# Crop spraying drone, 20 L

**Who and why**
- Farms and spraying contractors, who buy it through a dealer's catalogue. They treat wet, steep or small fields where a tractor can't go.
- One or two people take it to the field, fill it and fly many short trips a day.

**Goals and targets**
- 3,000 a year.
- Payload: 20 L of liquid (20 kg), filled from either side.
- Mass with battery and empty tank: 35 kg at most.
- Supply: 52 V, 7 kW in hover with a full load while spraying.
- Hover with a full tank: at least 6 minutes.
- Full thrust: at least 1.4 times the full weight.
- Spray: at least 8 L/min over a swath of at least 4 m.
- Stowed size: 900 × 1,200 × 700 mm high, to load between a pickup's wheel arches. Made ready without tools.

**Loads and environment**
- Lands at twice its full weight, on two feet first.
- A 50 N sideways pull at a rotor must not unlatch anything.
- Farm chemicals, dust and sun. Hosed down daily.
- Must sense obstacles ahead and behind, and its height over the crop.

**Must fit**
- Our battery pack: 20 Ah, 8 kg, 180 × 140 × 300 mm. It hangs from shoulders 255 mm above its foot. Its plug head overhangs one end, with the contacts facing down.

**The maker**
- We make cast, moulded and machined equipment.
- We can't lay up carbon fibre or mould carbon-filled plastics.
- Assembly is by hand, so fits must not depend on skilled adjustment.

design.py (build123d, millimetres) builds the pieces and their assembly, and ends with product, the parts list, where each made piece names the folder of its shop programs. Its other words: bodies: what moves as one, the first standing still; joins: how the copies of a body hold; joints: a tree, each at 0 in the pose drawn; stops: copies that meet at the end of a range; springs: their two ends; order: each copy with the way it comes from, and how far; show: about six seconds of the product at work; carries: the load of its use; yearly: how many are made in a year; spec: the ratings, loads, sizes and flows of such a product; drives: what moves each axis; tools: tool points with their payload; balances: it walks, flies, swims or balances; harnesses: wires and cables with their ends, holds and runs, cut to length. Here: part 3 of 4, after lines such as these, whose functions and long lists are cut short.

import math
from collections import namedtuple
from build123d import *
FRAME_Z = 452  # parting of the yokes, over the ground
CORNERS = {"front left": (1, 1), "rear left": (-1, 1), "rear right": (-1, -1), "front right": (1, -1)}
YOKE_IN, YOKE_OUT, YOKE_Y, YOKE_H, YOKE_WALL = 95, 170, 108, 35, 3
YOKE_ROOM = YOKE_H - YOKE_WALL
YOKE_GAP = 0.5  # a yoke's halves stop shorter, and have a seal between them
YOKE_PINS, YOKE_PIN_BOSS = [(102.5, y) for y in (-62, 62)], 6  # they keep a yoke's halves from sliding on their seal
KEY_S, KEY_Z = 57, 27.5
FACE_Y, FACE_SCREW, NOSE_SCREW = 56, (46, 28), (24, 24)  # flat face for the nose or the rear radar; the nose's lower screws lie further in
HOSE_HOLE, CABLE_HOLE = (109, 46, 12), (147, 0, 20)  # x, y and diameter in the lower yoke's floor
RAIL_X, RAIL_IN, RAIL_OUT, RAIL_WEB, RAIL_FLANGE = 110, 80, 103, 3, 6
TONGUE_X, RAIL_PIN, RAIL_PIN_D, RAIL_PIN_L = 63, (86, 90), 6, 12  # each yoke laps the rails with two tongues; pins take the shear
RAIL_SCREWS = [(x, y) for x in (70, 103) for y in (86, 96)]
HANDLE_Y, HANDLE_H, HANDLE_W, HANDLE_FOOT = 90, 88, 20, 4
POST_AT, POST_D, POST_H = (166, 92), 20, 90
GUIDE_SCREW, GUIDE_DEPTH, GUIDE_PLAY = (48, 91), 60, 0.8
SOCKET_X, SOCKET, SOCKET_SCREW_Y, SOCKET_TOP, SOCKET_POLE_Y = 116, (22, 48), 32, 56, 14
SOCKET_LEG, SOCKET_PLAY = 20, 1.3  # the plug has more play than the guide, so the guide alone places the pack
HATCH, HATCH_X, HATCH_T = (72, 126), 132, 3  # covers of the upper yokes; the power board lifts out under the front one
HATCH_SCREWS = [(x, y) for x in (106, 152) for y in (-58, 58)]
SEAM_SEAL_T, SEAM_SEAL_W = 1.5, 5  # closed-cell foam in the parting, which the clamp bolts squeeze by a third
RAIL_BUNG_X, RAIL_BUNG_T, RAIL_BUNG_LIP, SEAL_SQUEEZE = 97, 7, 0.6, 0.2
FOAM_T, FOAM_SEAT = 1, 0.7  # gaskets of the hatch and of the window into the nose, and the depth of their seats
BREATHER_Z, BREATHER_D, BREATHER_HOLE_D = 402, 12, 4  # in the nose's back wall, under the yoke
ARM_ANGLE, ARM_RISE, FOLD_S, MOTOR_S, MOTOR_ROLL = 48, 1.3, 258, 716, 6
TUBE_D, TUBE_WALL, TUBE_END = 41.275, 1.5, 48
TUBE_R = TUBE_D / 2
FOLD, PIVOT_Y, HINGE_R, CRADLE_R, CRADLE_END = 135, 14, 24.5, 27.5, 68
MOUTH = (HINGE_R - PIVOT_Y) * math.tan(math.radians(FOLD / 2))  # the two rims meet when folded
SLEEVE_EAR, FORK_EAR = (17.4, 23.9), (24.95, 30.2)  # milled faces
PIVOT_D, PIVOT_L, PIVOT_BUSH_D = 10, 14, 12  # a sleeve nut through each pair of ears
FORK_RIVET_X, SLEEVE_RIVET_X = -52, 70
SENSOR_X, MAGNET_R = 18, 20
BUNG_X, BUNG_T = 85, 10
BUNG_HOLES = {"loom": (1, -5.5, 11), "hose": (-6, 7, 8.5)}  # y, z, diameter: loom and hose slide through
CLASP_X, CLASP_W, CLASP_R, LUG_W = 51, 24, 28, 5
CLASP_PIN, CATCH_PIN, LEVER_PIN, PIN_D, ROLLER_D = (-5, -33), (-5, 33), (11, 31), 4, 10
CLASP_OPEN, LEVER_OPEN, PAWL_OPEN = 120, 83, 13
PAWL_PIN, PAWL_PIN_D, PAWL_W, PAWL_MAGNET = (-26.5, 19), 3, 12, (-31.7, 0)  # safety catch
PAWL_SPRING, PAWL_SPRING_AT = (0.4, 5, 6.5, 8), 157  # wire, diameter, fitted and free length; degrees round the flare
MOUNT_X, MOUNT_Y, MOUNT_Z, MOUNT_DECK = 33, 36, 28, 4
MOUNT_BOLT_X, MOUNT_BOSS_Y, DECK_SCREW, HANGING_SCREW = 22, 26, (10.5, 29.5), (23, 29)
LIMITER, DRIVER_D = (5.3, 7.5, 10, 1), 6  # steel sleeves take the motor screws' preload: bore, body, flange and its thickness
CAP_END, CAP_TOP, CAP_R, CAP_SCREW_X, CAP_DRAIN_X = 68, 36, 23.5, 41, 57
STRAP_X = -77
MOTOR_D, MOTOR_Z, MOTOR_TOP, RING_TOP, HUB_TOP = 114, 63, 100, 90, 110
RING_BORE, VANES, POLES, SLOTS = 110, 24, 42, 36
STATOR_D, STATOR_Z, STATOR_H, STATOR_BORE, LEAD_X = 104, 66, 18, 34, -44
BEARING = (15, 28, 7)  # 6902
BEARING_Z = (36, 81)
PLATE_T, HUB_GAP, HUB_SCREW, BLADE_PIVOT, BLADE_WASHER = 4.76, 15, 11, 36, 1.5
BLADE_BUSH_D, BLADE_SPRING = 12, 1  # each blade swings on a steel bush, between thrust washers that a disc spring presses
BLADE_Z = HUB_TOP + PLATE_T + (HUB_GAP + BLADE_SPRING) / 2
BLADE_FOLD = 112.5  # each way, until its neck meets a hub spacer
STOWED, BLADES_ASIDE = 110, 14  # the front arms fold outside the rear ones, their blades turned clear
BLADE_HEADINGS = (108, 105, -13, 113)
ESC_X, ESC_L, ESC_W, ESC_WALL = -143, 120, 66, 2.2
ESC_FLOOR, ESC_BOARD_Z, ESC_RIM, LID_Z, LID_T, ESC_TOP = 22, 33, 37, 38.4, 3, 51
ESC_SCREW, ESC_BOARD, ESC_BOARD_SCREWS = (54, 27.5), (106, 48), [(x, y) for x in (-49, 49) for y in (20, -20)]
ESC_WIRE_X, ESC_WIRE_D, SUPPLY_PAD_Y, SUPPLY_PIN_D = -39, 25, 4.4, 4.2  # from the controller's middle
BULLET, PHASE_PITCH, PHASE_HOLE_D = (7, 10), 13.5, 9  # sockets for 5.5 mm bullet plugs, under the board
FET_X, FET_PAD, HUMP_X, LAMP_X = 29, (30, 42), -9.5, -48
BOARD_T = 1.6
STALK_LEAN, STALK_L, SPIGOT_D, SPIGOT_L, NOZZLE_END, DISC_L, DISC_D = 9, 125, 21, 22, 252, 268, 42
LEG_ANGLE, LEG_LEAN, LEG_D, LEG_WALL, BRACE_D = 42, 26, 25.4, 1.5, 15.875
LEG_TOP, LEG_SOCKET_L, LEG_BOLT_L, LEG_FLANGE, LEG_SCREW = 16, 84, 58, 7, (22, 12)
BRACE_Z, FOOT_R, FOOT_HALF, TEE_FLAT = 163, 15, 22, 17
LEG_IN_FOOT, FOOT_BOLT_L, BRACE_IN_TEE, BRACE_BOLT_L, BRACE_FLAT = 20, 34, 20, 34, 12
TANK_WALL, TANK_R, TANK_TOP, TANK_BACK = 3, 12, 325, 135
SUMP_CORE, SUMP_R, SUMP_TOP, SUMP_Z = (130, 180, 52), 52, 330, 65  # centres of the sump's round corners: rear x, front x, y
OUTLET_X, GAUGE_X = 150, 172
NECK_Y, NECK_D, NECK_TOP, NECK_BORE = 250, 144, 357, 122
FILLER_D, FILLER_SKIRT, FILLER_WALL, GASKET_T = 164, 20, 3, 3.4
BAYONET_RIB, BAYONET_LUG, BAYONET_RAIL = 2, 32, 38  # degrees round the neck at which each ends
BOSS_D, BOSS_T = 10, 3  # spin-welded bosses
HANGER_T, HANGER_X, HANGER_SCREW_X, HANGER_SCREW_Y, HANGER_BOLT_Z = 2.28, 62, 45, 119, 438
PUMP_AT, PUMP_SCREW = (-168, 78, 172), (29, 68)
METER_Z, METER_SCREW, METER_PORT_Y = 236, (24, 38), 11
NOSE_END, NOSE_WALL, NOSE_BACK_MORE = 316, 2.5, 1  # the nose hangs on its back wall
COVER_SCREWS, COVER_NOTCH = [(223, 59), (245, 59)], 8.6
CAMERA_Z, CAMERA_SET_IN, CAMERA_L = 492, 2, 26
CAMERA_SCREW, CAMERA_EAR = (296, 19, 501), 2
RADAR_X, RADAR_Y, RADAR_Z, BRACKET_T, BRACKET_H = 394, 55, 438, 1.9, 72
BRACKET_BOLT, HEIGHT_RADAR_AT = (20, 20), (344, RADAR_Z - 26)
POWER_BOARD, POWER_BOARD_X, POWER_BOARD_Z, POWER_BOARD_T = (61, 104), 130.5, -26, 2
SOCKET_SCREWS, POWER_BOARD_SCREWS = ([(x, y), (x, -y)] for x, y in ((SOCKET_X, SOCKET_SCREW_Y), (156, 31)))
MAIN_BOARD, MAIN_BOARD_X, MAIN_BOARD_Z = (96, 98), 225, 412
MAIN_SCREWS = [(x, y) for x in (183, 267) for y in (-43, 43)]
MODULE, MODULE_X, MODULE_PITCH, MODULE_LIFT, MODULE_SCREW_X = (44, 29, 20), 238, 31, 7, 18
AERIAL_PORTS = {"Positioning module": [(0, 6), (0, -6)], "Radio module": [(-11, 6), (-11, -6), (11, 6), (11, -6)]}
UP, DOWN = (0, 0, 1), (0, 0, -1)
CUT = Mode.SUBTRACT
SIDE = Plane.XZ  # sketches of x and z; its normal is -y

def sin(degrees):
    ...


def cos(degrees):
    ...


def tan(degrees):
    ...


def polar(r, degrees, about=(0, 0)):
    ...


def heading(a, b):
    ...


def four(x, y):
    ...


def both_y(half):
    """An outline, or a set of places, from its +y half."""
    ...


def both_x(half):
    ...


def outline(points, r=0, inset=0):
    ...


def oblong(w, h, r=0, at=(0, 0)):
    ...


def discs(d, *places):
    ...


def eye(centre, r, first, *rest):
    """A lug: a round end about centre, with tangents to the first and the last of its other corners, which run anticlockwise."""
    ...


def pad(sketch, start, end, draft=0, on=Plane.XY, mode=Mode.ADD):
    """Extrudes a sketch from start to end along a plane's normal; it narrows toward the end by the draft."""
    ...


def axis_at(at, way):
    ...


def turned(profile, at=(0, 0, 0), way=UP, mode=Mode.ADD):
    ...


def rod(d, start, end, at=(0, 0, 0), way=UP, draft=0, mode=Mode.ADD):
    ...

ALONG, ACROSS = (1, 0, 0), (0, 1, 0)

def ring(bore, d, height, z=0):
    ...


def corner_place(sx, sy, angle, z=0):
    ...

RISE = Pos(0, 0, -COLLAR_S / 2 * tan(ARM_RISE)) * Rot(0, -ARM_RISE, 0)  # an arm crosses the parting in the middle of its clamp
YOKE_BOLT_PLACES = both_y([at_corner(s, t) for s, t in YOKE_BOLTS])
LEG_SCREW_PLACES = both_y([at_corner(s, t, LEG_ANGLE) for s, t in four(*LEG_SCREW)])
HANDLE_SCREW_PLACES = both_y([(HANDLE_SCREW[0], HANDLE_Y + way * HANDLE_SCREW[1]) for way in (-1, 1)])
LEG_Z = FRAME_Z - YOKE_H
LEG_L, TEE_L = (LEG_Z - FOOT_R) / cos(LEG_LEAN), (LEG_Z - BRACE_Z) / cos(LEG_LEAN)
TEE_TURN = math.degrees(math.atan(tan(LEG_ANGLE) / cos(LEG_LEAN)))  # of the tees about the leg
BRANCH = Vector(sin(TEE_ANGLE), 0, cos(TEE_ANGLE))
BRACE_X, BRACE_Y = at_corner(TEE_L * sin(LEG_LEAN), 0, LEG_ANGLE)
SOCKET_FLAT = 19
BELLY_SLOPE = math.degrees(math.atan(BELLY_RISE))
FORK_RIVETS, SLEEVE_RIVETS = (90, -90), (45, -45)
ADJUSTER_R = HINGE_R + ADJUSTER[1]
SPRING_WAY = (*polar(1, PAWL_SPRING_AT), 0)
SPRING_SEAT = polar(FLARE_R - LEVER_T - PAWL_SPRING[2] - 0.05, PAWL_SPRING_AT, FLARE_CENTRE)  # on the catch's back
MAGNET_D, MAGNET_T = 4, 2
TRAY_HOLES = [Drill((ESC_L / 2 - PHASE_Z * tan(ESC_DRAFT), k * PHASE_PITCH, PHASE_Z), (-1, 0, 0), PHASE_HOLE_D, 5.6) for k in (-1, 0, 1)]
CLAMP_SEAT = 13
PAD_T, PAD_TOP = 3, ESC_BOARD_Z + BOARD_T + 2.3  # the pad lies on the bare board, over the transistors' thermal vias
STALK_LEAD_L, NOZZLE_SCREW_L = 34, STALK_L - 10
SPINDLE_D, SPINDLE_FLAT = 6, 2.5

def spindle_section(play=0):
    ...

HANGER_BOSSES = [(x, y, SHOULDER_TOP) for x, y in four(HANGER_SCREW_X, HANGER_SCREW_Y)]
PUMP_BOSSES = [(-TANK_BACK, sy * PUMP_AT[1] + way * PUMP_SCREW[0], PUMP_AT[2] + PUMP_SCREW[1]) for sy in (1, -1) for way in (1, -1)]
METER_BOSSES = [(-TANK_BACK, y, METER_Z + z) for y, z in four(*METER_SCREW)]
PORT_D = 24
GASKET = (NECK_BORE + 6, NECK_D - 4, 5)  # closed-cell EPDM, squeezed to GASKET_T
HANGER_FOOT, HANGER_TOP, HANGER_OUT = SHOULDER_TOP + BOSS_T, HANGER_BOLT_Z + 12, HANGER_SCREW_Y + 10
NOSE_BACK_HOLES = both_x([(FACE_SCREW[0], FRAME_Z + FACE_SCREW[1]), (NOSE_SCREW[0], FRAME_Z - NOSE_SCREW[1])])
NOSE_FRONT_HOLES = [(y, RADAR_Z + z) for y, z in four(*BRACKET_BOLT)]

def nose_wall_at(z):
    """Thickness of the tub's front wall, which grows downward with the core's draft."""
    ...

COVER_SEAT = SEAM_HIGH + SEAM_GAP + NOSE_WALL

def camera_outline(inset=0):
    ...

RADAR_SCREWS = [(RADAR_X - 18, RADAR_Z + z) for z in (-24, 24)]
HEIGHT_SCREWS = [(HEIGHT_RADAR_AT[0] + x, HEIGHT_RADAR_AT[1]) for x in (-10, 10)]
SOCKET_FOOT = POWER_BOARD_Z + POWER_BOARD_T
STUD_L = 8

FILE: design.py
def make_aerial_post():
    with BuildPart() as post:
        turned([(0, -STUD_L), (3, -STUD_L), (3, 0), (POST_D / 2 + 1.5, 0), (POST_D / 2 + 1.5, 26), (POST_D / 2 + 0.5, 30), (POST_D / 2 - 1, POST_H), (0, POST_H)])
        fillet(post.edges().sort_by(Axis.Z)[-1], 3)
    return post.part


PADDLE_Y = 16


def make_aerial_paddle():
    with BuildPart() as paddle:
        pad(eye((0, -47), 18, (20, -2), (-20, -2)), -PADDLE_Y - 6, 6 - PADDLE_Y, on=SIDE)
        pad(outline([(PADDLE_Y - 5.5, 0), (PADDLE_Y + 5.5, 0), (PADDLE_Y + 2.5, -70), (PADDLE_Y - 2.5, -70)]), -30, 30, on=Plane.YZ, mode=Mode.INTERSECT)
        pad(discs(11, (0, -27)), 0, -MOUNT_Y, on=SIDE, mode=CUT)
        pad(oblong(58, MOUNT_Y + 11, 3, (0, (MOUNT_Y - 11) / 2)), 0, -MOUNT_DECK)
        for d, at in ((5.5, HANGING_SCREW), (DRIVER_D, DECK_SCREW)):
            pad(discs(d, *both_x([at])), 0, -MOUNT_DECK, mode=CUT)
    return paddle.part


def make_stator():
    r = STATOR_D / 2
    with BuildSketch() as lamination:
        Circle(r)
        with PolarLocations(r - 6, SLOTS, 180 / SLOTS):
            Rectangle(16, 1.6, mode=CUT)
        with PolarLocations(28, 8, 22.5):
            Circle(6, mode=CUT)
        Circle(STATOR_BORE / 2, mode=CUT)
    with BuildSketch() as coils:
        with PolarLocations(r - 7.5, SLOTS):
            Rectangle(12, 4.8)
    with BuildPart() as stator:
        pad(lamination.sketch, STATOR_Z, STATOR_Z + STATOR_H)
        pad(coils.sketch, STATOR_Z - 2.5, STATOR_Z + STATOR_H + 2.5)
    return stator.part


def make_magnet_ring():
    with BuildSketch() as magnets:
        with PolarLocations(STATOR_D / 2 + 2, POLES):
            Rectangle(3, 6.4)
    with BuildPart() as rotor:
        add(ring(RING_BORE, MOTOR_D, RING_TOP - MOTOR_Z, MOTOR_Z))
        pad(magnets.sketch, STATOR_Z, STATOR_Z + STATOR_H)
    return rotor.part


def make_bearing_inner():
    return ring(BEARING[0], 19.2, BEARING[2])


def make_bearing_outer():
    return ring(19.6, BEARING[1], BEARING[2])


DECK_GRIP = MOUNT_DECK + 0.1  # with the pockets' draft


def make_limiter():
    bore, body, flange = (d / 2 for d in LIMITER[:3])
    with BuildPart() as limiter:
        turned([(bore, LIMITER[3]), (flange, LIMITER[3]), (flange, 0), (body + 0.03, 0), (body + 0.03, 0.6 - DECK_GRIP), (body - 0.2, -DECK_GRIP), (bore, -DECK_GRIP)])
    return limiter.part


def make_pivot_bush():
    bore, r = PIVOT_D / 2 + 0.02, PIVOT_BUSH_D / 2 + 0.02
    with BuildPart() as bush:
        turned([(bore, 1), (9, 1), (9, 0), (r, 0), (r, -4.4), (r - 0.25, -5), (bore, -5)])
    return bush.part


def make_pivot_nut():
    r = PIVOT_D / 2 - 0.01
    with BuildPart() as nut:
        pad(hexagon(14), 0, 2)
        turned([(0, 0), (r, 0), (r, 0.3 - PIVOT_L), (r - 0.3, -PIVOT_L), (0, -PIVOT_L)])
        rod(6, 2, -PIVOT_L, mode=CUT)
    return nut.part


def make_pivot_screw():
    with BuildPart() as screw:
        turned([(0, -12), (2.4, -12), (3, -11.4), (3, 0), (6.8, 0), (6.8, 1.2), (5, 1.3), (4, 2.5), (2.5, 3.3), (0, 3.3)])
        hexagon_socket(4, 3.3, 2.1)
    return screw.part


DISC_SPRINGS = {  # bore, diameter, thickness, fitted height
    "Pivot spring": (10.2, 20, 1.1, SLEEVE_EAR[0] + PIVOT_L - FORK_EAR[1]),  # 1.55 free: 1,550 N; the two brake an arm with 4.6 N m, its weight turns it with 3.2 at 15 degrees
    "Blade spring": (12.2, 25, 0.7, BLADE_SPRING)}  # 1.6 free: 580 N, which brakes a blade with 1 N m


def make_disc_spring(name):
    bore, d, thick, high = DISC_SPRINGS[name]
    with BuildPart() as spring:
        turned([(d / 2, 0), (d / 2, thick), (bore / 2, high), (bore / 2, high - thick)])
    return spring.part


def make_set_screw(d, length):
    with BuildPart() as screw:
        turned([(0, 0), (d / 2, 0), (d / 2, 0.6 - length), (d / 2 - 0.6, -length), (0, -length)])
        hexagon_socket(d / 2, 0, 3 * d / 8)
    return screw.part


def make_spring_pin(length, d=PIN_D):
    """As it sits in its hole; free, it is 0.3 larger"""
    with BuildPart() as pin:
        turned(both_y([(0.3 * d, length / 2), (d / 2 - 0.2, length / 2), (d / 2, length / 2 - 0.8)]))
    return pin.part


def make_rivet():
    grip = HINGE_R - TUBE_R + TUBE_WALL + 0.15
    with BuildPart() as rivet:
        turned([(1.2, 1.7), (2.7, 1.4), (4.2, 0.6), (4.2, 0), (2, 0), (2, -grip), (2.9, -grip - 1.6), (2.2, -grip - 4), (1.2, -grip - 4)])
    return rivet.part


GROMMETS = {  # hole, bore, wall
    "Grommet": (12, 8, YOKE_WALL), "Large grommet": (CABLE_HOLE[2], 15, YOKE_WALL), "Gauge grommet": (PORT_D, 18, TANK_WALL), "Hole plug": (12, 0, YOKE_WALL),
    "Lead grommet": (PHASE_HOLE_D, 7, 2.4)}


def grommet_groove(r, wall):
    return [(r + 1, 2), (r + 2, 1), (r + 2, 0), (r, 0), (r, -wall), (r + 0.7, -wall), (r - 0.6, -wall - 2)]


def make_grommet(name):
    hole, bore, wall = GROMMETS[name]
    with BuildPart() as grommet:
        turned([(bore / 2, 2), *grommet_groove(hole / 2, wall), (bore / 2, -wall - 2)])
    return grommet.part


def make_breather():
    with BuildPart() as patch:
        rod(BREATHER_D, 0, 0.4)
    return patch.part


def make_cable_boot():
    """Closes the front yoke's floor round the level gauge's plug"""
    r = CABLE_HOLE[2] / 2
    with BuildPart() as boot:
        turned([(r - 1.5, 5), (2.3, 12), (2.3, 13), (3.6, 13), (r, 6), (r, 2), *grommet_groove(r, YOKE_WALL), (r - 1.5, -YOKE_WALL - 2)])
    return boot.part


def make_lock_sensor():
    """Its spigot reads the magnet in the sleeve, and the end of its housing the one in the safety catch"""
    start, tip = SENSOR_X - 5, CLASP_X - PAWL_W / 2 - 2
    with BuildPart() as sensor:
        pad(oblong(tip - start, 8, 2, ((start + tip) / 2, 0)), CRADLE_R, CRADLE_R + 5, on=SIDE)
        rod(6, -CRADLE_R, 11 - CRADLE_R, (SENSOR_X, 0, 0), ACROSS)
    return sensor.part


def make_magnet():
    with BuildPart() as magnet:
        rod(MAGNET_D, 0, MAGNET_T)
    return magnet.part


NOZZLE_TOP = SPIGOT_L - STALK_L
NOZZLE_PORTS = {"hose": (-4, 0, NOZZLE_TOP), "lead": (6, 0, NOZZLE_TOP)}


def make_nozzle_body():
    with BuildPart() as nozzle:
        turned([(0, NOZZLE_TOP), (SPIGOT_D / 2 - 1, NOZZLE_TOP), (SPIGOT_D / 2, NOZZLE_TOP - 1), (SPIGOT_D / 2, -STALK_L), (12.5, -STALK_L), (13, -142), (18, -178),
                (18, -196), (17, -197), (18, -198), (18, -218), (13.5, -228), (12.5, -244), (14.5, -247), (14.5, -NOZZLE_END),
                (SPINDLE_D / 2 + 0.05, -NOZZLE_END), (SPINDLE_D / 2 + 0.05, 20 - NOZZLE_END), (0, 20 - NOZZLE_END)])
        turned([(0, 10), (5, 10), (5, 26), (7, 26), (7, 35), (6, 36), (0, 36)], (0, 0, -210), (-1, 0, 0))  # anti-drip valve
        for way in (-1, 1):
            turned([(0, 10), (2.8, 10), (2.8, 13.6), (1.6, 14.6), (0, 14.6)], (0, 0, -237), (0, way, 0))  # heads of the screws that hold its cap
        for way in (-1, 1):
            rod(3, 4, 12, (0, 0, -NOZZLE_SCREW_L), (0, way, 0), mode=CUT)
        rod(5, 0, -110, NOZZLE_PORTS["hose"], mode=CUT)
        rod(4, -205, -NOZZLE_END, (-7.5, 0, 0), mode=CUT)
    return nozzle.part


def make_nozzle_spindle():
    with BuildPart() as spindle:
        rod(SPINDLE_D, 19.9 - NOZZLE_END, 12.5 - DISC_L)
        pad(spindle_section(), 12.5 - DISC_L, 2 - DISC_L)
        rod(3, 2 - DISC_L, 11 - DISC_L, mode=CUT)
    return spindle.part


PUMP_FACE, FOOT_T = -PUMP_AT[0] - TANK_BACK - BOSS_T, 4
PUMP_PORTS = {"in": (0, 0, -16), "out": (-40, 0, 16), "lead": (0, 0, 104)}


def make_pump_body():
    with BuildPart() as pump:
        turned([(0, -16), (5, -16), (5, 0), (25, 0), (27, 2), (27, 30), (22, 34), (22, 94), (19, 98), (5, 98), (4, 104), (0, 104)])
        rod(12, 20, 40, (0, 0, 16), (-1, 0, 0))
        pad(oblong(2 * PUMP_SCREW[0] + 14, 26, 5, (0, PUMP_SCREW[1])), PUMP_FACE, PUMP_FACE - FOOT_T, on=Plane.YZ)
        pad(oblong(24, 22, 3, (0, PUMP_SCREW[1])), 15, PUMP_FACE - 1, on=Plane.YZ)
        pad(discs(5.5, *both_x([PUMP_SCREW])), PUMP_FACE, PUMP_FACE - FOOT_T, on=Plane.YZ, mode=CUT)
        rod(39.2, 8, 24, (*polar(1.5, 45), 0), mode=CUT)  # the chamber is off centre, so the cells between the vanes swell and shrink
        rod(6.1, 24, 80, mode=CUT)
        rod(7, -16, 2, mode=CUT)
        pad(oblong(7, 21, 3.4, (0, -7)), 2, 6.5, mode=CUT)
        rod(6.6, 6, 8, (0, -14, 0), mode=CUT)
        rod(6, 15, 40, (0, 0, 16), (-1, 0, 0), mode=CUT)
    return pump.part


def make_pump_impeller():
    with BuildPart() as impeller:
        turned([(0, 8.1), (10, 8.1), (10, 23.9), (3, 23.9), (3, 79.9), (0, 79.9)])
        with PolarLocations(0, 6):
            pad(oblong(10, 2, 0.9, (13, 0)), 8.1, 23.9)
    return impeller.part


BRANCH_WAY = Vector(0.75, -0.2, -0.63).normalized()
BRANCH_PORTS = {"on": (0, 0, -38), "in": tuple(Vector(0, 0, -16) + BRANCH_WAY * 34)}


def make_suction_branch():
    with BuildPart() as branch:
        turned([(0, 12), (10, 12), (10, -6), (8, -8), (8, -26), (9, -27), (9, -38), (0, -38)])
        turned([(0, 0), (7, 0), (7, 22), (10, 23), (10, 34), (0, 34)], (0, 0, -16), BRANCH_WAY)
        turned([(0, 12), (5, 12), (5, 0), (3.5, 0), (3.5, -38), (0, -38)], mode=CUT)
        rod(9, 0, 34, (0, 0, -16), BRANCH_WAY, mode=CUT)
    return branch.part


OUTLET_PORT, OUTLET_END = (-34, 0, -9), -20


def make_sump_outlet():
    with BuildPart() as outlet:
        turned([(0, TANK_WALL), (PORT_D / 2, TANK_WALL), (PORT_D / 2, 0), (21, 0), (21, -2), (14, -3), (14, OUTLET_END), (0, OUTLET_END)])
        rod(13, 0, -OUTLET_PORT[0], (0, 0, OUTLET_PORT[2]), (-1, 0, 0))
        turned([(0, TANK_WALL), (9.5, TANK_WALL), (9.5, -3), (12, -4), (12, -14), (10, -14), (10, OUTLET_END), (0, OUTLET_END)], mode=CUT)
        rod(9, 0, -OUTLET_PORT[0], (0, 0, OUTLET_PORT[2]), (-1, 0, 0), mode=CUT)
    return outlet.part


def make_drain_cap():
    """Screws out of the outlet with its strainer, and so drains the tank; an O-ring under its head seals it"""
    with BuildPart() as cap:
        turned([(0, 34), (8.6, 34), (9.4, TANK_WALL), (9.4, -14), (10, -14), (10, OUTLET_END), (14, OUTLET_END), (14, OUTLET_END - 4), (0, OUTLET_END - 4)])
        with PolarLocations(14, 10):
            pad(discs(4), OUTLET_END, OUTLET_END - 4)
        rod(15, -14, 32, mode=CUT)
        for way in (ALONG, ACROSS):
            rod(9, -10, 10, (0, 0, OUTLET_PORT[2]), way, mode=CUT)
        with PolarLocations(0, 8):
            pad(oblong(8, 1, at=(10, 0)), TANK_WALL + 0.5, 30, mode=CUT)
    return cap.part


GAUGE_H = 28


def make_level_gauge():
    with BuildPart() as gauge:
        turned([(0, GAUGE_H), (9, GAUGE_H), (14, 16), (26, 13), (28, 2), (9.5, 2), (9.5, -6), (5, -12), (5, -200), (8.5, -202), (8.5, -226), (5, -228), (5, -236), (0, -236)])
    return gauge.part


METER_PORTS = {"in": (-42, METER_PORT_Y, -22), "out": (-16, METER_PORT_Y, 46), "lead": (-30, 0, 14)}


def make_flow_meter():
    with BuildPart() as meter:
        pad(oblong(64, 62, 6), 0, -30, on=Plane.YZ)
        pad(oblong(2 * METER_SCREW[0] + 12, 2 * METER_SCREW[1] + 12, 5), 0, -FOOT_T, on=Plane.YZ)
        pad(discs(5.5, *four(*METER_SCREW)), 0, -FOOT_T, on=Plane.YZ, mode=CUT)
        for x, y, z in both_y([METER_PORTS["out"]]):
            rod(14, 0, -20, (x, y, z))
            rod(14, 0, 20, (METER_PORTS["in"][0], y, METER_PORTS["in"][2]), ALONG)
            rod(6, 0, -72, (x, y, z), mode=CUT)
            rod(5, 0, 26, (METER_PORTS["in"][0], y, METER_PORTS["in"][2]), ALONG, mode=CUT)
    return meter.part


def make_tank_boss():
    with BuildPart() as boss:
        turned([(0, -9), (BOSS_D / 2 - 0.6, -9), (BOSS_D / 2, -8), (BOSS_D / 2, 0), (9, 0), (9, BOSS_T), (2.5, BOSS_T), (2.5, -7.5), (0, -7.5)])
    return boss.part


def make_filler_screen():
    r = NECK_BORE / 2 - 0.2
    with BuildPart() as screen:
        turned([(r + 1.6, 1.2), (r + 1.6, 0), (r, 0), (r, -6), (r - 10, -55), (0, -55), (0, -54), (r - 11, -54), (r - 2, -6), (r - 2, 1.2)])
        with PolarLocations(28, 18):
            pad(oblong(36, 2), -56, -53, mode=CUT)
    return screen.part


def make_vent_valve():
    with BuildPart() as valve:
        turned([(0, 7), (1, 7), (2, FILLER_WALL), (1.5, FILLER_WALL), (1.5, 0), (9, 0), (9, -0.5), (0, -2)])
    return valve.part


RADAR_BACK = RADAR_X - 28

def make_front_radar():
    with BuildSketch() as section:
        add(oblong(60, BRACKET_H + 2, at=(RADAR_BACK + 30, RADAR_Z)))
        fillet(section.vertices().group_by(Axis.X)[-1], 24)
    seam = section.sketch - offset(section.sketch, -0.8)
    with BuildPart() as radar:
        pad(section.sketch, -RADAR_Y, RADAR_Y, on=SIDE)
        for way in (-1, 1):
            pad(seam, way * (RADAR_Y - 9), way * (RADAR_Y - 8), on=SIDE, mode=CUT)  # between the radome and its end caps
            pad(discs(4, *RADAR_SCREWS), way * RADAR_Y, way * (RADAR_Y - 10), on=SIDE, mode=CUT)
    return radar.part


def make_height_radar():
    with BuildPart() as radar:
        pad(oblong(38, 22, 4, HEIGHT_RADAR_AT), -RADAR_Y, RADAR_Y, on=SIDE)
        for way in (-1, 1):
            pad(discs(4, *HEIGHT_SCREWS), way * RADAR_Y, way * (RADAR_Y - 10), on=SIDE, mode=CUT)
    return radar.part


def make_rear_radar():
    with BuildPart() as radar:
        pad(oblong(78, 58, 8), 0, 24, 5, Plane.YZ)
        fillet(radar.edges().group_by(Axis.X)[-1], 4)
        pad(oblong(2 * FACE_Y, 68, 6), 0, YOKE_WALL, on=Plane.YZ)
        pad(discs(4.5, *four(*FACE_SCREW)), 0, YOKE_WALL, on=Plane.YZ, mode=CUT)
    return radar.part


CAMERA_FACE = NOSE_END - CAMERA_SET_IN
CAMERA_BACK = CAMERA_FACE - CAMERA_L


def make_camera():
    """Its dark face fills the cover's window: the lens between two lamps."""
    x, y, z = CAMERA_SCREW
    with BuildPart() as camera:
        pad(camera_outline(0.1), CAMERA_FACE - 7, CAMERA_FACE, on=Plane.YZ)
        pad(oblong(26, 18, 2, (0, CAMERA_Z)), CAMERA_BACK, CAMERA_FACE - 7, on=Plane.YZ)
        pad(oblong(10, 2 * y + 9, 3, (x, 0)), z - CAMERA_EAR, z)
        pad(discs(3.4, *both_y([(x, y)])), z - CAMERA_EAR, z, mode=CUT)
        turned([(0, 0), (7, 0), (6.5, 1.4), (5, 1.4), (4.5, 0.4), (0, 1.2)], (CAMERA_FACE, 0, CAMERA_Z), ALONG)
        pad(discs(8, *both_x([(17, CAMERA_Z + 1)])), CAMERA_FACE, CAMERA_FACE - 1, on=Plane.YZ, mode=CUT)
    return camera.part


MODULE_TOP, PORT_H = MODULE_LIFT + MODULE[2], 7


def make_module(name):
    """A shielded case on two feet, with its board connector between them."""
    with BuildPart() as module:
        pad(oblong(*MODULE[:2], 3), MODULE_LIFT, MODULE_TOP)
        chamfer(module.edges().group_by(Axis.Z)[-1], 1)
        pad(oblong(22, 5), 0, MODULE_LIFT)
        feet = both_x([(MODULE_SCREW_X, 0)])
        pad(discs(6, *feet), 0, MODULE_LIFT)
        pad(discs(3, *feet), 0, MODULE_LIFT, mode=CUT)
        if name in AERIAL_PORTS:
            pad(discs(6.35, *AERIAL_PORTS[name]), MODULE_TOP, MODULE_TOP + PORT_H)  # SMA
        else:
            for y in range(-9, 10, 3):
                pad(oblong(34, 1.2, at=(0, y)), MODULE_TOP, MODULE_TOP + 3)
    return module.part


# ---------------------------------------------------------------- fasteners

# Screws in tapped metal go in with medium thread locker, which no join names
SCREWS = {  # standard, thread, length
    "Yoke bolt": ("ISO4762", 6, 50), "Frame screw": ("ISO7380", 4, 10), "Panel bolt": ("ISO7380", 4, 12), "Flange screw": ("ISO7380", 5, 10),
    "Fixing screw": ("ISO7380", 5, 12), "Hanging bolt": ("ISO7380", 5, 16), "Leg bolt": ("ISO7380", 5, 45), "Tee bolt": ("ISO7380", 4, 40),
    "Brace bolt": ("ISO7380", 4, 30), "Mount bolt": ("ISO4762", 5, 60), "Motor screw": ("ISO4762", 5, 12), "Shaft screw": ("ISO7380", 6, 12),
    "Hub screw": ("ISO4762", 4, 35), "Blade bolt": ("ISO7380", 8, 35), "Small screw": ("ISO7380", 3, 8), "Socket screw": ("ISO4762", 3, 30),
    "Clamp screw": ("TAPPING", 3.5, 25), "Cover screw": ("TAPPING", 3.5, 13), "Lid screw": ("TAPPING", 2.9, 13), "Board screw": ("TAPPING", 2.9, 9.5),
    "Cap screw": ("TAPPING", 2.9, 6.5)}
HEADS = {  # diameter, height, key
    "ISO4762": {3: (5.5, 3, 2.5), 4: (7, 4, 3), 5: (8.5, 5, 4), 6: (10, 6, 5)},
    "ISO7380": {3: (5.7, 1.65, 2), 4: (7.6, 2.2, 2.5), 5: (9.5, 2.75, 3), 6: (10.5, 3.3, 4), 8: (14, 4.4, 5)},
    "TAPPING": {2.9: (5.5, 2.4, 2), 3.5: (6.6, 2.9, 2.5)}}
NUTS = {4: (7, 3.2, 5), 5: (8, 4.7, 6.2), 8: (13, 6.8, 9.2)}  # ISO 10511: across flats, hexagon, height
WASHERS = {"Shaft washer": (6.4, 18, 1.6), "Blade washer": (BLADE_BUSH_D + 0.2, 32, BLADE_WASHER), "Blade bush": (8.1, BLADE_BUSH_D, HUB_GAP), "Hub spacer": (4.3, 8, HUB_GAP)}


def hexagon(flats):
    return outline([polar(flats / 2 / cos(30), a) for a in range(0, 360, 60)])


def hexagon_socket(key, top, depth):
    pad(hexagon(key), top, top - depth, mode=CUT)


def make_screw(name):
    standard, d, length = SCREWS[name]
    across, high, key = HEADS[standard][d]
    r, tip = across / 2, ((0.1 * d, 0.8 * d) if standard == "TAPPING" else (0.38 * d, 0.12 * d))
    crown = {"ISO4762": [(1, 0.9), (0.9, 1)], "ISO7380": [(1, 0.15), (0.9, 0.4), (0.7, 0.75), (0.46, 1)], "TAPPING": [(1, 0.55), (0.65, 1)]}[standard]
    with BuildPart() as screw:
        turned([(0, -length), (tip[0], -length), (d / 2, tip[1] - length), (d / 2, 0), (r, 0), *((r * a, high * b) for a, b in crown), (0, high)])
        hexagon_socket(key, high, 0.55 * high)
    return screw.part


def make_lock_nut(d):
    flats, high, top = NUTS[d]
    with BuildPart() as nut:
        pad(hexagon(flats), 0, high)
        rod(0.94 * flats, high, top, draft=18)
        rod(d, 0, top, mode=CUT)
    return nut.part


def make_washer(name):
    return ring(*WASHERS[name])


# ---------------------------------------------------------------- where each copy sits, and how it gets there

PLACES, BODIES, JOINS, JOINTS, STOPS, SPRINGS, DRIVES, ORDER = {}, {"frame": []}, [], [], [], [], [], []
FLIP = Rot(180, 0, 0)
BACK = (-1, 0, 0)


def spot(place, *point):
    return [round(v, 3) for v in (place * Pos(*point)).position]


def aim(place, way):
    return [round(v, 6) for v in (place * Pos(*way)).position - place.position]


def place_of(copy):
    piece, _, number = copy.rpartition("-")
    return PLACES[piece][int(number) - 1]


class Bench:
    """Where a sub-assembly is built; without a name, the drone itself."""

    def __init__(self, name=None, body="frame"):
        self.name, self.body, self.steps = name, body, [] if name else ORDER

    def copies(self, piece, places, body=None):
        names = []
        for place in places if isinstance(places, list) else [places]:
            PLACES.setdefault(piece, []).append(place)
            names.append(f"{piece}-{len(PLACES[piece])}")
        BODIES.setdefault(body or self.body, []).extend(names)
        return names

    def put(self, names, way, travel):
        self.steps.append({"put": names, "from": list(way), "travel": travel} if self.steps else {"put": names})

    def fit(self, piece, places, way=UP, travel=60, body=None, **joins):
        """Fits copies of a piece, each from its own `way`. joins: kind=the copy that they are joined to."""
        names, by_way = self.copies(piece, places, body), {}
        for name in names:
            by_way.setdefault(tuple(aim(place_of(name), way)), []).append(name)
            JOINS.extend([name, other, kind] for kind, other in joins.items())
        for direction, some in by_way.items():
            self.put(some, direction, travel)
        return names if isinstance(places, list) else names[0]

    def unit(self, fixed, moving, place, body, way=UP, travel=60, **joins):
        """Fits a bought unit of two parts."""
        names = self.copies(fixed, place) + self.copies(moving, place, body)
        JOINS.extend([names[0], other, kind] for kind, other in joins.items())
        self.put(names, aim(place, way), travel)
        return names

    def turned_in(self, place, way, angle):
        """The last step ends with a turn."""
        self.steps[-1]["turn"] = {"at": spot(place, 0, 0, 0), "axis": aim(place, way), "angle": angle}

    def tuck(self, piece, place, lift, *aside, body=None):
        """Fits a screw or nut in a pocket that is open to the side."""
        self.steps.append({"put": self.copies(piece, place, body), "path": [aim(place, (0, 0, lift)), *aside]})

    def screw(self, piece, places):
        return self.fit(piece, places, travel=SCREWS[piece][2] + 3)

    def bolt(self, piece, places, grip):
        self.screw(piece, places)
        self.fit(f"Lock nut M{SCREWS[piece][1]}", [place * Pos(0, 0, -grip) * FLIP for place in places], travel=SCREWS[piece][2] - grip + 1)

    def take(self, other, way, travel):
        ORDER.append({"group": other.name, "steps": other.steps})
        self.put(["@" + other.name], way, travel)

    def hook_on(self, other, *path):
        """Fits a sub-assembly by several straight moves, given from its place outward."""
        ORDER.append({"group": other.name, "steps": other.steps})
        self.steps.append({"put": ["@" + other.name], "path": path})


def hinge(name, on, place, way=UP, **more):
    JOINTS.append({"name": name, "type": "hinge", "on": on, "moves": name, "at": spot(place, 0, 0, 0), "axis": aim(place, way), **more})


def stop(joint, at, *between):
    STOPS.append({"joint": joint, "at": at, "between": between})


def drive(joint, by, rated, peak, rpm):
    DRIVES.append({"joint": joint, "by": by, "rated": rated, "peak": peak, "speed": 6 * rpm, "brake": False})


class Corner:
    """The frames of one arm and its leg. hand 1: the rotor turns, and the arm folds, anticlockwise from above."""

    def __init__(self, number, name):
        self.number, self.name = number, name
        self.sx, self.sy = CORNERS[name]
        self.hand, self.rear = self.sx * self.sy, self.sx < 0
        self.root = corner_place(self.sx, self.sy, ARM_ANGLE, FRAME_Z) * RISE
        self.fold = self.root * Pos(FOLD_S, 0, 0) * Rot(90 - 90 * self.hand, 0, 0)  # the other hand is the same fork and sleeve, turned over
        self.tip = self.root * Pos(MOTOR_S, 0, 0) * Rot(self.hand * MOTOR_ROLL, 0, 0)
        self.controller = self.tip * Pos(ESC_X, 0, 0)
        self.stalk = self.tip * Pos(0, 0, -MOUNT_Z) * Rot(0, -STALK_LEAN, 0)
        self.turn = BLADE_HEADINGS[number - 1] - heading((0, 0), aim(self.root, ALONG))
        self.leg = corner_place(self.sx, self.sy, LEG_ANGLE, LEG_Z) * Rot(0, -LEG_LEAN, 0)
        aside = 0 if self.rear else BLADES_ASIDE
        self.parked = {f"{name} rotor": round((self.hand * (90 - self.turn) + aside) % 360), f"{name} blade 1": 90, f"{name} blade 2": -90}

    def section(self, x):
        """Across the arm, x from the pivot: its x points to the side of the fold, its y up."""
        return self.root * Pos(FOLD_S + x, 0, 0) * Rot(0, 0, 90 - 90 * self.hand) * Plane.YZ.location

    def tee(self, down):
        return self.leg * Pos(0, 0, -down) * Rot(0, 0, 180 - self.hand * TEE_TURN)


ARMS = [Corner(number, name) for number, name in enumerate(CORNERS, 1)]
PARKED = {joint: value for arm in ARMS for joint, value in arm.parked.items()}
HERE = Location()
FRONT, REAR = Pos(0, 0, FRAME_Z), Pos(0, 0, FRAME_Z) * Rot(0, 0, 180)
POWER_BOARD_AT, MAIN_BOARD_AT = FRONT * Pos(POWER_BOARD_X, 0, POWER_BOARD_Z), Pos(MAIN_BOARD_X, 0, MAIN_BOARD_Z)
MODULES = {name: Pos(MODULE_X, k * MODULE_PITCH, MAIN_BOARD_Z + BOARD_T) for k, name in zip((1, 0, -1), ("Positioning module", "Flight control module", "Radio module"))}
PUMPS = {"left": Pos(*PUMP_AT), "right": Pos(PUMP_AT[0], -PUMP_AT[1], PUMP_AT[2])}
METER_AT, OUTLET_AT, GAUGE_AT = Pos(-TANK_BACK - BOSS_T, 0, METER_Z), Pos(OUTLET_X, 0, SUMP_Z), Pos(GAUGE_X, 0, SUMP_TOP)
BRANCH_AT = PUMPS["left"] * Pos(*PUMP_PORTS["in"])


def fasten_rails(drone, half):
    for x, y in both_y([RAIL_PIN]):
        pin = half * Pos(x, y, YOKE_H + 2 - RAIL_PIN_L / 2)
        drone.fit("Rail pin", pin, travel=15, press=f"Side rail-{1 + (pin.position.Y < 0)}")
    drone.screw("Frame screw", [half * Pos(x, y, YOKE_H) for x, y in both_y(RAIL_SCREWS)])


def build_lower_frame(drone):
    drone.fit("Lower yoke", FRONT)
    drone.fit("Side rail", [FRONT, REAR])
    drone.fit("Lower yoke", REAR, DOWN)
    for end in (FRONT, REAR):
        fasten_rails(drone, end * FLIP)
    for number, end in enumerate((FRONT, REAR), 1):
        drone.fit("Rail pin", [end * Pos(*at) for at in YOKE_PINS], travel=15, press=f"Lower yoke-{number}")
    drone.fit("Grommet", [REAR * Pos(x, y, -YOKE_ROOM) for x, y, _ in both_y([HOSE_HOLE])], travel=20, snap="Lower yoke-2")
    drone.fit("Large grommet", REAR * Pos(CABLE_HOLE[0], 0, -YOKE_ROOM), travel=20, snap="Lower yoke-2")
    drone.fit("Hole plug", [FRONT * Pos(x, y, -YOKE_ROOM) for x, y, _ in both_y([HOSE_HOLE])], travel=20, snap="Lower yoke-1")
    drone.fit("Blanking screw", [FRONT * axis_at((YOKE_OUT - 0.5, y, -z), ALONG) for y, z in both_x([FACE_SCREW])], travel=10)
    drone.fit("Tank hanger", [HERE, Rot(0, 0, 180)], ACROSS)
    bolts = [axis_at((x, y, HANGER_BOLT_Z), (0, y, 0)) for x, y in four(HANGER_SCREW_X, RAIL_OUT + HANGER_T)]
    drone.screw("Fixing screw", bolts)
    for bolt in bolts:
        drone.tuck("Lock nut M5", bolt * Pos(0, 0, -HANGER_T - RAIL_WEB) * FLIP, 30, [0, 0, 70])
    drone.fit("Leg socket", [arm.leg for arm in ARMS], DOWN, 30)
    drone.screw("Flange screw", [end * Pos(x, y, -YOKE_ROOM) for end in (FRONT, REAR) for x, y in LEG_SCREW_PLACES])
    bench = Bench("power board")
    board = bench.fit("Power board", POWER_BOARD_AT)
    bench.fit("Battery socket", FRONT * Pos(SOCKET_X, 0, 0), solder=board)
    drone.take(bench, UP, 80)
    drone.screw("Socket screw", [FRONT * Pos(x, y, SOCKET_FOOT + SOCKET_LEG) for x, y in SOCKET_SCREWS])
    drone.screw("Small screw", [FRONT * Pos(x, y, SOCKET_FOOT) for x, y in POWER_BOARD_SCREWS])


def nose_screws(upper):
    return [axis_at((YOKE_OUT + NOSE_BACK_MORE + nose_wall_at(z - 3), y, z), ALONG) for y, z in NOSE_BACK_HOLES if (z > FRAME_Z) == upper]


def build_nose(drone):
    avionics = Bench("avionics")
    avionics.fit("Main board", MAIN_BOARD_AT)
    for name, place in MODULES.items():
        avionics.fit(name, place)
    avionics.screw("Small screw", [place * Pos(x, 0, -BOARD_T) * FLIP for place in MODULES.values() for x in (-MODULE_SCREW_X, MODULE_SCREW_X)])
    shell = Bench("nose tub")
    tub = shell.fit("Nose tub", HERE)
    shell.fit("Window gasket", Pos(YOKE_OUT + FOAM_SEAT - FOAM_T, 0, FRAME_Z) * Plane.YZ.location, DOWN, glue=tub)  # self-adhesive, as is the breather
    shell.fit("Breather", axis_at((YOKE_OUT, 0, BREATHER_Z), BACK), glue=tub)
    drone.take(shell, ALONG, 60)
    drone.screw("Frame screw", nose_screws(False))
    drone.fit("Grommet", axis_at((NOSE_END + 0.1, 0, RADAR_Z), ALONG), travel=20, snap="Nose tub-1")
    drone.fit("Radar cheek", [Pos(0, 0, RADAR_Z), Pos(0, 0, RADAR_Z) * FLIP], ALONG)
    for y, z in NOSE_FRONT_HOLES:
        drone.bolt("Panel bolt", [axis_at((NOSE_END + BRACKET_T, y, z), ALONG)], BRACKET_T + nose_wall_at(z - 3))
    for radar, way, screws in (("Height radar", DOWN, HEIGHT_SCREWS), ("Front radar", ALONG, RADAR_SCREWS)):
        drone.fit(radar, HERE, way)
        drone.screw("Frame screw", [axis_at((x, sy * (RADAR_Y + BRACKET_T), z), (0, sy, 0)) for sy in (1, -1) for x, z in screws])
    drone.take(avionics, UP, 130)
    drone.screw("Board screw", [Pos(x, y, MAIN_BOARD_Z + BOARD_T) for x, y in MAIN_SCREWS])


def close_nose(drone):
    x, y, z = CAMERA_SCREW
    hood = Bench("nose cover")
    cover = hood.fit("Nose cover", HERE)
    camera = hood.copies("Camera", HERE)
    hood.steps.append({"put": camera, "path": [[-5, 0, 0], [0, 0, -50]]})
    JOINS.append([*camera, cover, "glue"])  # bedded in silicone all round the window
    hood.screw("Board screw", [Pos(x, way * y, z - CAMERA_EAR) * FLIP for way in (1, -1)])
    drone.fit("Nose gasket", HERE)
    drone.take(hood, UP, 60)
    drone.screw("Cover screw", [Pos(x, y, COVER_SEAT) for x, y in both_y(COVER_SCREWS)])


def build_motor(arm):
    outer, rotor = f"{arm.name} arm", f"{arm.name} rotor"
    bell = Bench(f"{arm.name} bell", rotor)
    hub = bell.fit("Rotor bell", arm.tip * Rot(0, 0, arm.turn))
    bell.fit("Motor shaft", arm.tip, UP, 85, press=hub)
    magnets = bell.fit("Magnet ring", arm.tip, DOWN, glue=hub)
    motor = Bench(f"{arm.name} motor", outer)
    base = motor.fit("Motor base", arm.tip)
    motor.unit("Bearing outer", "Bearing inner", arm.tip * Pos(0, 0, BEARING_Z[0]), rotor, DOWN, press=base)
    motor.fit("Bearing spacer", arm.tip * Pos(0, 0, BEARING_Z[0] + BEARING[2]), body=rotor)
    motor.unit("Bearing outer", "Bearing inner", arm.tip * Pos(0, 0, BEARING_Z[1]), rotor, press=base)
    stator = motor.fit("Stator", arm.tip, glue=base)
    motor.take(bell, aim(arm.tip, UP), 70)
    under = arm.tip * Pos(0, 0, BEARING_Z[0]) * FLIP
    motor.fit("Shaft washer", under, travel=20, body=rotor)
    motor.fit("Shaft screw", under * Pos(0, 0, WASHERS["Shaft washer"][2]), travel=25, body=rotor)
    hinge(rotor, outer, arm.tip * Pos(0, 0, STATOR_Z), (0, 0, arm.hand))
    drive(rotor, [stator, magnets], 6.5, 12, 3000)  # at 51.5 kg it hovers on 127 N, 2,350 rpm and 5.8 N m; 3,000 rpm takes 9.4 N m and lifts 207 N
    return motor


def hang_under_mount(bench, arm, piece, place):
    bolts = [(x, y) for x, y in four(*HANGING_SCREW) if arm.rear or y * arm.hand > 0]
    bench.fit(piece, place, DOWN)
    bench.screw("Hanging bolt", [arm.tip * Pos(x, y, -MOUNT_Z - MOUNT_DECK) * FLIP for x, y in bolts])
    for x, y in bolts:
        bench.tuck("Lock nut M5", arm.tip * Pos(x, y, DECK_GRIP - MOUNT_Z), 9, aim(arm.tip, (0, 2 * y, 0)))


def build_outer_arm(arm):
    bench = Bench(f"{arm.name} outer arm", f"{arm.name} arm")
    boom = bench.fit("Outer tube CCW" if arm.hand > 0 else "Outer tube CW", arm.tip)
    bench.fit("Cable bung", arm.section(BUNG_X) * Pos(0, 0, -BUNG_T / 2), (0, 0, -arm.hand), 70, press=boom)
    sleeve = bench.fit("Hinge sleeve", arm.fold, BACK, glue=boom)
    bench.fit("Rivet", [arm.fold * axis_at((SLEEVE_RIVET_X, *polar(HINGE_R, a)), (0, *polar(1, a))) for a in SLEEVE_RIVETS], travel=15, stake=boom)
    bench.fit("Magnet", arm.fold * axis_at((MOUTH - 0.45, -MAGNET_R, 0), ALONG), DOWN, glue=sleeve)
    bench.fit("Blade strap", arm.tip * Pos(STRAP_X, 0, 0) * Plane.YZ.location, UP, 140, press=boom)
    inside = MOUNT_Z - DECK_GRIP
    for side in (arm.tip, arm.tip * Rot(0, 0, 180)):
        half = bench.fit("Mount half", side, ACROSS, clamp=boom)
        bench.fit("Compression limiter", [side * Pos(x, y, inside) * FLIP for x, y in both_x([DECK_SCREW])], press=half)
    bench.bolt("Mount bolt", [arm.tip * axis_at((x, -arm.hand * MOUNT_BOSS_Y, 0), (0, -arm.hand, 0)) for x in (-MOUNT_BOLT_X, MOUNT_BOLT_X)], 2 * MOUNT_BOSS_Y)
    bench.take(build_motor(arm), aim(arm.tip, UP), 40)
    bench.fit("Motor screw", [arm.tip * Pos(x, y, inside - LIMITER[3]) * FLIP for x, y in four(*DECK_SCREW)], travel=70)
    if arm.rear:
        hang_under_mount(bench, arm, "Nozzle stalk", arm.stalk)
    bench.fit("Tube seal", arm.controller * Pos(ESC_WIRE_X, 0, 0))
    tray = bench.fit("Controller tray", arm.controller)
    bench.fit("Lead grommet", [arm.controller * axis_at(hole.at, ALONG) for hole in TRAY_HOLES], travel=8, snap=tray)
    bench.fit("Controller clamp", arm.controller, DOWN, clamp=boom)
    bench.screw("Clamp screw", [arm.controller * Pos(x, y, -CLAMP_SEAT) * FLIP for x, y in four(*ESC_SCREW)])
    return bench, sleeve


def build_lever(arm):
    lever, pawl, across = f"{arm.name} lever", f"{arm.name} catch", arm.section(CLASP_X)
    bench = Bench(f"{arm.name} lock", lever)
    hook = bench.fit("Lock lever", across)
    catch = bench.fit("Safety catch", across, (0, -1, 0), 30, body=pawl)
    bench.fit("Catch pin", across * Pos(*PAWL_PIN), travel=25, body=pawl, press=catch)
    bench.fit("Magnet", across * axis_at((*PAWL_MAGNET, arm.hand * (MAGNET_T - PAWL_W / 2)), (0, 0, -arm.hand)), travel=15, body=pawl, glue=catch)
    seat = across * Plane((*SPRING_SEAT, 0), x_dir=UP, z_dir=SPRING_WAY).location
    spring = bench.fit("Catch spring", seat, ALONG, 20)
    SPRINGS.append({"copy": spring, "from": [pawl, spot(seat, 0, 0, 0)], "to": [lever, spot(seat, 0, 0, PAWL_SPRING[2])]})
    roller = bench.fit("Catch roller", across * Pos(*CATCH_PIN), (0, -1, 0), 15, body="frame")
    hinge(pawl, lever, across * Pos(*PAWL_PIN), DOWN, range=[0, PAWL_OPEN])
    for at in (0, PAWL_OPEN):
        stop(pawl, at, catch, hook)
    return bench, hook, roller


def build_arm(arm):
    outer, clasp, lever, pawl = (f"{arm.name} {link}" for link in ("arm", "clasp", "lever", "catch"))
    across = arm.section(CLASP_X)
    pivots = [arm.fold * axis_at((0, PIVOT_Y, 0), way) for way in (UP, DOWN)]
    bench = Bench(f"{arm.name} whole arm")
    boom = bench.fit("Inner tube", arm.root)
    bung = bench.fit("Cable bung", arm.section(-BUNG_X) * Pos(0, 0, -BUNG_T / 2), (0, 0, arm.hand), 70, press=boom)
    if not arm.rear:
        bench.fit("Bung plug", arm.section(-BUNG_X) * axis_at((*BUNG_HOLES["hose"][:2], arm.hand * BUNG_T / 2), (0, 0, arm.hand)), travel=70, press=bung)
    fork = bench.fit("Hinge fork", arm.fold, ALONG, glue=boom)
    bench.fit("Rivet", [arm.fold * axis_at((FORK_RIVET_X, *polar(HINGE_R, a)), (0, *polar(1, a))) for a in FORK_RIVETS], travel=15, stake=boom)
    bench.fit("Pivot bush", [pivot * Pos(0, 0, FORK_EAR[0]) * FLIP for pivot in pivots], travel=10, press=fork)
    bench.fit("Lock sensor", arm.fold, (0, -1, 0), glue=fork)
    outer_arm, sleeve = build_outer_arm(arm)
    bench.take(outer_arm, aim(arm.fold, ALONG), 100)
    for pivot in pivots:
        bench.tuck("Pivot nut", pivot * Pos(0, 0, SLEEVE_EAR[0]) * FLIP, PIVOT_L + 2, aim(arm.fold, (0, 40, 0)), body=outer)
    brakes = bench.fit("Pivot spring", [pivot * Pos(0, 0, FORK_EAR[1]) for pivot in pivots], travel=10, body=outer)
    bench.fit("Pivot screw", [pivot * Pos(0, 0, SLEEVE_EAR[0] + PIVOT_L) for pivot in pivots], travel=20, body=outer)
    lock, hook, roller = build_lever(arm)
    bench.hook_on(lock, aim(across, (-3.5, 0, 0)), aim(across, (-25, 50, 0)))
    bench.fit("Clasp pin", across * Pos(*CATCH_PIN), (0, 0, arm.hand), 40, press=fork)
    strap = bench.fit("Clasp", across, ALONG, body=clasp)
    bench.fit("Clasp pin", across * Pos(*CLASP_PIN), (0, 0, arm.hand), 40, press=fork)
    bench.fit("Lever pin", across * Pos(*LEVER_PIN), (0, 0, arm.hand), 40, body=clasp, press=strap)
    adjuster = bench.fit("Set screw", across * axis_at((ADJUSTER_R, 0, 0), ALONG), travel=15, body=clasp)
    hinge(lever, clasp, across * Pos(*LEVER_PIN), DOWN, range=[0, LEVER_OPEN], after={pawl: PAWL_OPEN}, holds_by=[roller, hook])
    hinge(clasp, "frame", across * Pos(*CLASP_PIN), DOWN, range=[0, CLASP_OPEN], after={pawl: PAWL_OPEN, lever: LEVER_OPEN}, holds_by=[hook, roller])
    hinge(outer, "frame", pivots[0], range=[0, FOLD], after={**PARKED, pawl: PAWL_OPEN, lever: LEVER_OPEN, clasp: CLASP_OPEN}, holds_by=[brakes[0], fork])
    for joint, at, *between in ((lever, 0, hook, fork), (lever, LEVER_OPEN, hook, strap), (clasp, 0, adjuster, sleeve), (clasp, CLASP_OPEN, strap, fork),
                                (outer, 0, sleeve, fork), (outer, FOLD, sleeve, fork)):
        stop(joint, at, *between)
    return bench


def lay_seals(drone):
    """Self-adhesive strips on the rails' webs, and on the partings of both yokes."""
    for number, side in enumerate((FRONT, FRONT * FLIP), 1):
        strip = drone.copies("Rail seal", side * Pos(YOKE_IN + SEAM_SEAL_W / 2, RAIL_OUT, 0) * Rot(-90, 0, 0))
        drone.put(strip, UP, 70)
        JOINS.append([*strip, f"Side rail-{number}", "glue"])
    for number, end in enumerate((FRONT, REAR), 1):
        left, right = end * Pos(0, 0, -YOKE_GAP), end * Pos(0, 0, SEAM_SEAL_T - YOKE_GAP) * FLIP
        drone.fit("Back seam seal", left, glue=f"Lower yoke-{number}")
        for name in ("Side seam seal", "Front seam seal"):
            for side, way in ((left, UP), (right, DOWN)):
                drone.fit(name, side, way, glue=f"Lower yoke-{number}")


def close_frame(drone):
    for name, end in (("front", FRONT), ("rear", REAR)):
        bench = Bench(f"{name} upper yoke")
        bench.fit("Upper yoke", end)
        bench.fit("Aerial post", [end * Pos(x, y, YOKE_H) for x, y in both_y([POST_AT])], travel=15)
        drone.take(bench, UP, 70)
        fasten_rails(drone, end)
        drone.screw("Yoke bolt", [end * Pos(x, y, -YOKE_H) * FLIP for x, y in YOKE_BOLT_PLACES])
    drone.screw("Frame screw", [arm.root * Pos(KEY_S, 0, KEY_Z) for arm in ARMS])
    drone.screw("Frame screw", nose_screws(True))
    for sy in (1, -1):  # from the battery's bay
        bung = drone.copies("Rail bung", FRONT * Pos(RAIL_BUNG_X, 0, 0) * Rot(0, 0, 90 - 90 * sy) * Plane.YZ.location)
        drone.steps.append({"put": bung, "path": [[-18, 0, 0], [0, -50 * sy, 0], [0, 0, 90]]})
        JOINS.extend([*bung, half, "snap"] for half in ("Lower yoke-1", "Upper yoke-1"))
    drone.fit("Hatch gasket", FRONT * Pos(POWER_BOARD_X, 0, YOKE_H), glue="Upper yoke-1")  # self-adhesive
    for cover, end in (("Hatch cover", FRONT), ("Battery latch", REAR)):
        drone.fit(cover, end * Pos(0, 0, YOKE_H))
        drone.screw("Frame screw", [end * Pos(x, y, YOKE_H + HATCH_T) for x, y in HATCH_SCREWS])
    drone.fit("Socket gasket", FRONT * Pos(SOCKET_X, 0, YOKE_H + HATCH_T), glue="Hatch cover-1")  # self-adhesive
    drone.fit("Rear radar", REAR * Pos(YOKE_OUT, 0, 0), ALONG)
    drone.screw("Frame screw", [REAR * axis_at((YOKE_OUT + YOKE_WALL, y, z), ALONG) for y, z in four(*FACE_SCREW)])
    drone.fit("Battery guide", FRONT * Pos(0, 0, YOKE_ROOM), travel=160)
    drone.screw("Frame screw", [FRONT * Pos(x, y, YOKE_H) for x, y in four(*GUIDE_SCREW)])
    drone.fit("Handle", [FRONT * Pos(0, y, YOKE_H) for y in (HANDLE_Y, -HANDLE_Y)], travel=100)
    drone.screw("Fixing screw", [end * Pos(x, y, YOKE_H + HANDLE_FOOT - 0.17) for end in (FRONT, REAR) for x, y in HANDLE_SCREW_PLACES])


def close_arm(drone, arm):
    outer = drone.body = f"{arm.name} arm"
    drone.fit("End cap", arm.tip, ALONG)
    drone.screw("Cap screw", [arm.tip * axis_at((CAP_SCREW_X, way * (CAP_R - 0.1), 0), (0, way, 0)) for way in (1, -1)])
    if arm.rear:
        disc = f"{arm.name} disc"
        drive(disc, drone.unit("Nozzle body", "Nozzle spindle", arm.stalk, disc, DOWN), 0.09, 0.18, 16000)
        drone.screw("Small screw", [arm.stalk * axis_at((0, way * 13.9, -NOZZLE_SCREW_L), (0, way, 0)) for way in (1, -1)])
        drone.fit("Spray disc", arm.stalk * Pos(0, 0, -DISC_L), DOWN, body=disc)
        drone.fit("Small screw", arm.stalk * Pos(0, 0, -DISC_L) * FLIP, body=disc)
        hinge(disc, outer, arm.stalk * Pos(0, 0, 10 - NOZZLE_END), DOWN)
    else:
        hang_under_mount(drone, arm, "Aerial paddle", arm.tip * Pos(0, 0, -MOUNT_Z) * Rot(0, 0, 90 - 90 * arm.hand))
    drone.fit("Controller board", arm.controller * Pos(0, 0, ESC_BOARD_Z))
    drone.screw("Board screw", [arm.controller * Pos(x, y, ESC_BOARD_Z + BOARD_T) for x, y in ESC_BOARD_SCREWS])
    drone.fit("Lid gasket", arm.controller * Pos(0, 0, ESC_RIM))
    lid = Bench(f"{arm.name} lid", outer)
    sink = lid.fit("Controller lid", arm.controller)
    lid.fit("Thermal pad", arm.controller * Pos(FET_X, 0, PAD_TOP - PAD_T), DOWN, glue=sink)  # self-adhesive
    lid.fit("Lamp lens", arm.controller * Pos(LAMP_X, 0, LID_Z + LID_T), glue=sink)
    drone.take(lid, aim(arm.tip, UP), 40)
    drone.screw("Lid screw", [arm.controller * Pos(x, y, LID_Z + LID_T) for x, y in four(*ESC_SCREW)])
    drone.body = "frame"


def build_tank(drone):
    bench = Bench("tank")
    tank = bench.fit("Tank", HERE)
    bench.fit("Tank boss", [*(Pos(*at) for at in HANGER_BOSSES), *(axis_at(at, BACK) for at in PUMP_BOSSES + METER_BOSSES)], travel=20, weld=tank)
    bench.unit("Sump outlet", "Drain cap", OUTLET_AT, "frame", DOWN, weld=tank)
    seal = bench.fit("Gauge grommet", GAUGE_AT, travel=20, snap=tank)
    bench.fit("Level gauge", GAUGE_AT, travel=250, press=seal)  # squeezes it by a sixth
    for side, place in PUMPS.items():
        pump = f"{side} pump"
        drive(pump, bench.unit("Pump body", "Pump impeller", place, pump, BACK), 0.09, 0.2, 2400)
        hinge(pump, "frame", place * Pos(0, 0, 50))
    bench.fit("Suction branch", BRANCH_AT, DOWN, 30, press="Pump body-1")  # its collet and O-ring grip the spigot
    bench.fit("Flow meter", METER_AT, BACK)
    bench.screw("Fixing screw", [axis_at((x - BOSS_T - FOOT_T, y, z), BACK) for x, y, z in PUMP_BOSSES + METER_BOSSES])
    drone.take(bench, DOWN, 120)
    drone.screw("Flange screw", [Pos(x, y, HANGER_FOOT + HANGER_T) for x, y, _ in HANGER_BOSSES])
    drone.fit("Cable boot", FRONT * Pos(CABLE_HOLE[0], 0, -YOKE_H) * FLIP, travel=10, snap="Lower yoke-1")
    for side, y in (("left", NECK_Y), ("right", -NECK_Y)):
        drone.fit("Filler screen", Pos(0, y, NECK_TOP), rests=tank)
        seat, name = Pos(0, y, NECK_TOP + GASKET_T), f"{side} filler cap"
        lid = Bench(name, name)
        cap = lid.fit("Filler cap", seat)
        lid.fit("Vent valve", seat, DOWN, snap=cap)
        lid.fit("Vent hood", seat * Pos(0, 0, FILLER_WALL), weld=cap)
        gasket = lid.fit("Cap gasket", seat * Pos(0, 0, -GASKET[2]), DOWN, press=cap)
        drone.take(lid, UP, 40)
        drone.turned_in(seat, UP, 45)
        hinge(name, "frame", seat, range=[0, 90 - BAYONET_LUG], holds_by=[gasket, tank])
        for end in (0, 90 - BAYONET_LUG):
            stop(name, end, cap, tank)


def build_legs(drone):
    def cross_bolt(place, flat):
        return place * axis_at((0, flat, 0), ACROSS)

    for side, sy in (("left", 1), ("right", -1)):
        bench, middle = Bench(f"{side} brace"), Pos(0, sy * BRACE_Y, BRACE_Z)
        brace = bench.fit("Brace", middle * Rot(sy * math.degrees(math.atan(tan(LEG_LEAN) * sin(LEG_ANGLE))), 0, 0))
        bench.fit("Tank saddle", middle * Plane.YZ.location * Rot(0, 0, sy * BELLY_SLOPE), travel=260, press=brace)
        tees = [arm.tee(TEE_L) for arm in ARMS if arm.sy == sy]
        bench.fit("Tee half right-hand", tees, ACROSS)
        bench.fit("Tee half left-hand", tees, (0, -1, 0))
        bench.bolt("Brace bolt", [cross_bolt(tee * Pos(BRANCH * BRACE_BOLT_L), BRACE_FLAT) for tee in tees], 2 * BRACE_FLAT)
        drone.take(bench, DOWN, 60)
    for arm in ARMS:
        drone.fit("Leg right-hand" if arm.hand > 0 else "Leg left-hand", arm.leg * Rot(0, 90, 0), ALONG, 310)
        drone.bolt("Leg bolt", [cross_bolt(arm.leg * Pos(0, 0, -LEG_BOLT_L) * Rot(0, 0, 90 + 90 * arm.hand), SOCKET_FLAT + 0.02)], 2 * SOCKET_FLAT + 0.04)
        bench, sole = Bench(f"{arm.name} foot"), arm.tee(LEG_L)
        foot = bench.fit("Foot", sole)
        bench.fit("Foot pad", [sole * axis_at(way * FOOT_HALF, way) for way in (BRANCH, -BRANCH)], press=foot)
        drone.take(bench, aim(sole, DOWN), 40)
        drone.bolt("Tee bolt", [cross_bolt(arm.tee(down), TEE_FLAT) for down in (TEE_L, LEG_L - FOOT_BOLT_L)], 2 * TEE_FLAT)

def build_propeller(drone, arm):
    rotor, hub = f"{arm.name} rotor", arm.tip * Rot(0, 0, arm.turn) * Pos(0, 0, HUB_TOP)
    pivots = [hub * Rot(0, 0, turn) * Pos(BLADE_PIVOT, 0, 0) for turn in (0, 180)]
    bench = Bench(f"{arm.name} propeller", rotor)
    bench.fit("Clamp plate", hub)
    bench.fit("Blade bush", [pivot * Pos(0, 0, PLATE_T) for pivot in pivots])
    bench.fit("Blade spring", [pivot * Pos(0, 0, PLATE_T + BLADE_SPRING) * FLIP for pivot in pivots], DOWN)
    washers = bench.fit("Blade washer", [pivot * Pos(0, 0, PLATE_T + BLADE_SPRING) for pivot in pivots])
    spacers = bench.fit("Hub spacer", [hub * Pos(x, y, PLATE_T) for x, y in four(HUB_SCREW, HUB_SCREW)])
    for k, pivot in enumerate(pivots):
        name, place = f"{arm.name} blade {k + 1}", pivot * Pos(0, 0, BLADE_Z - HUB_TOP)
        blade = bench.fit("Blade CCW" if arm.hand > 0 else "Blade CW", place, body=name)
        hinge(name, rotor, place, range=[-BLADE_FOLD, BLADE_FOLD], holds_by=[washers[k], blade])
        stop(name, -BLADE_FOLD, blade, spacers[2 * k - 1])
        stop(name, BLADE_FOLD, blade, spacers[2 * k])
    bench.fit("Blade washer", [pivot * Pos(0, 0, PLATE_T + HUB_GAP - BLADE_WASHER) for pivot in pivots])
    bench.fit("Clamp plate", hub * Pos(0, 0, PLATE_T + HUB_GAP))
    bench.bolt("Blade bolt", [pivot * FLIP for pivot in pivots], 2 * PLATE_T + HUB_GAP)
    drone.take(bench, aim(hub, UP), 40)
    drone.fit("Hub screw", [hub * Pos(x, y, 2 * PLATE_T + HUB_GAP) for x, y in four(HUB_SCREW, HUB_SCREW)], body=rotor)
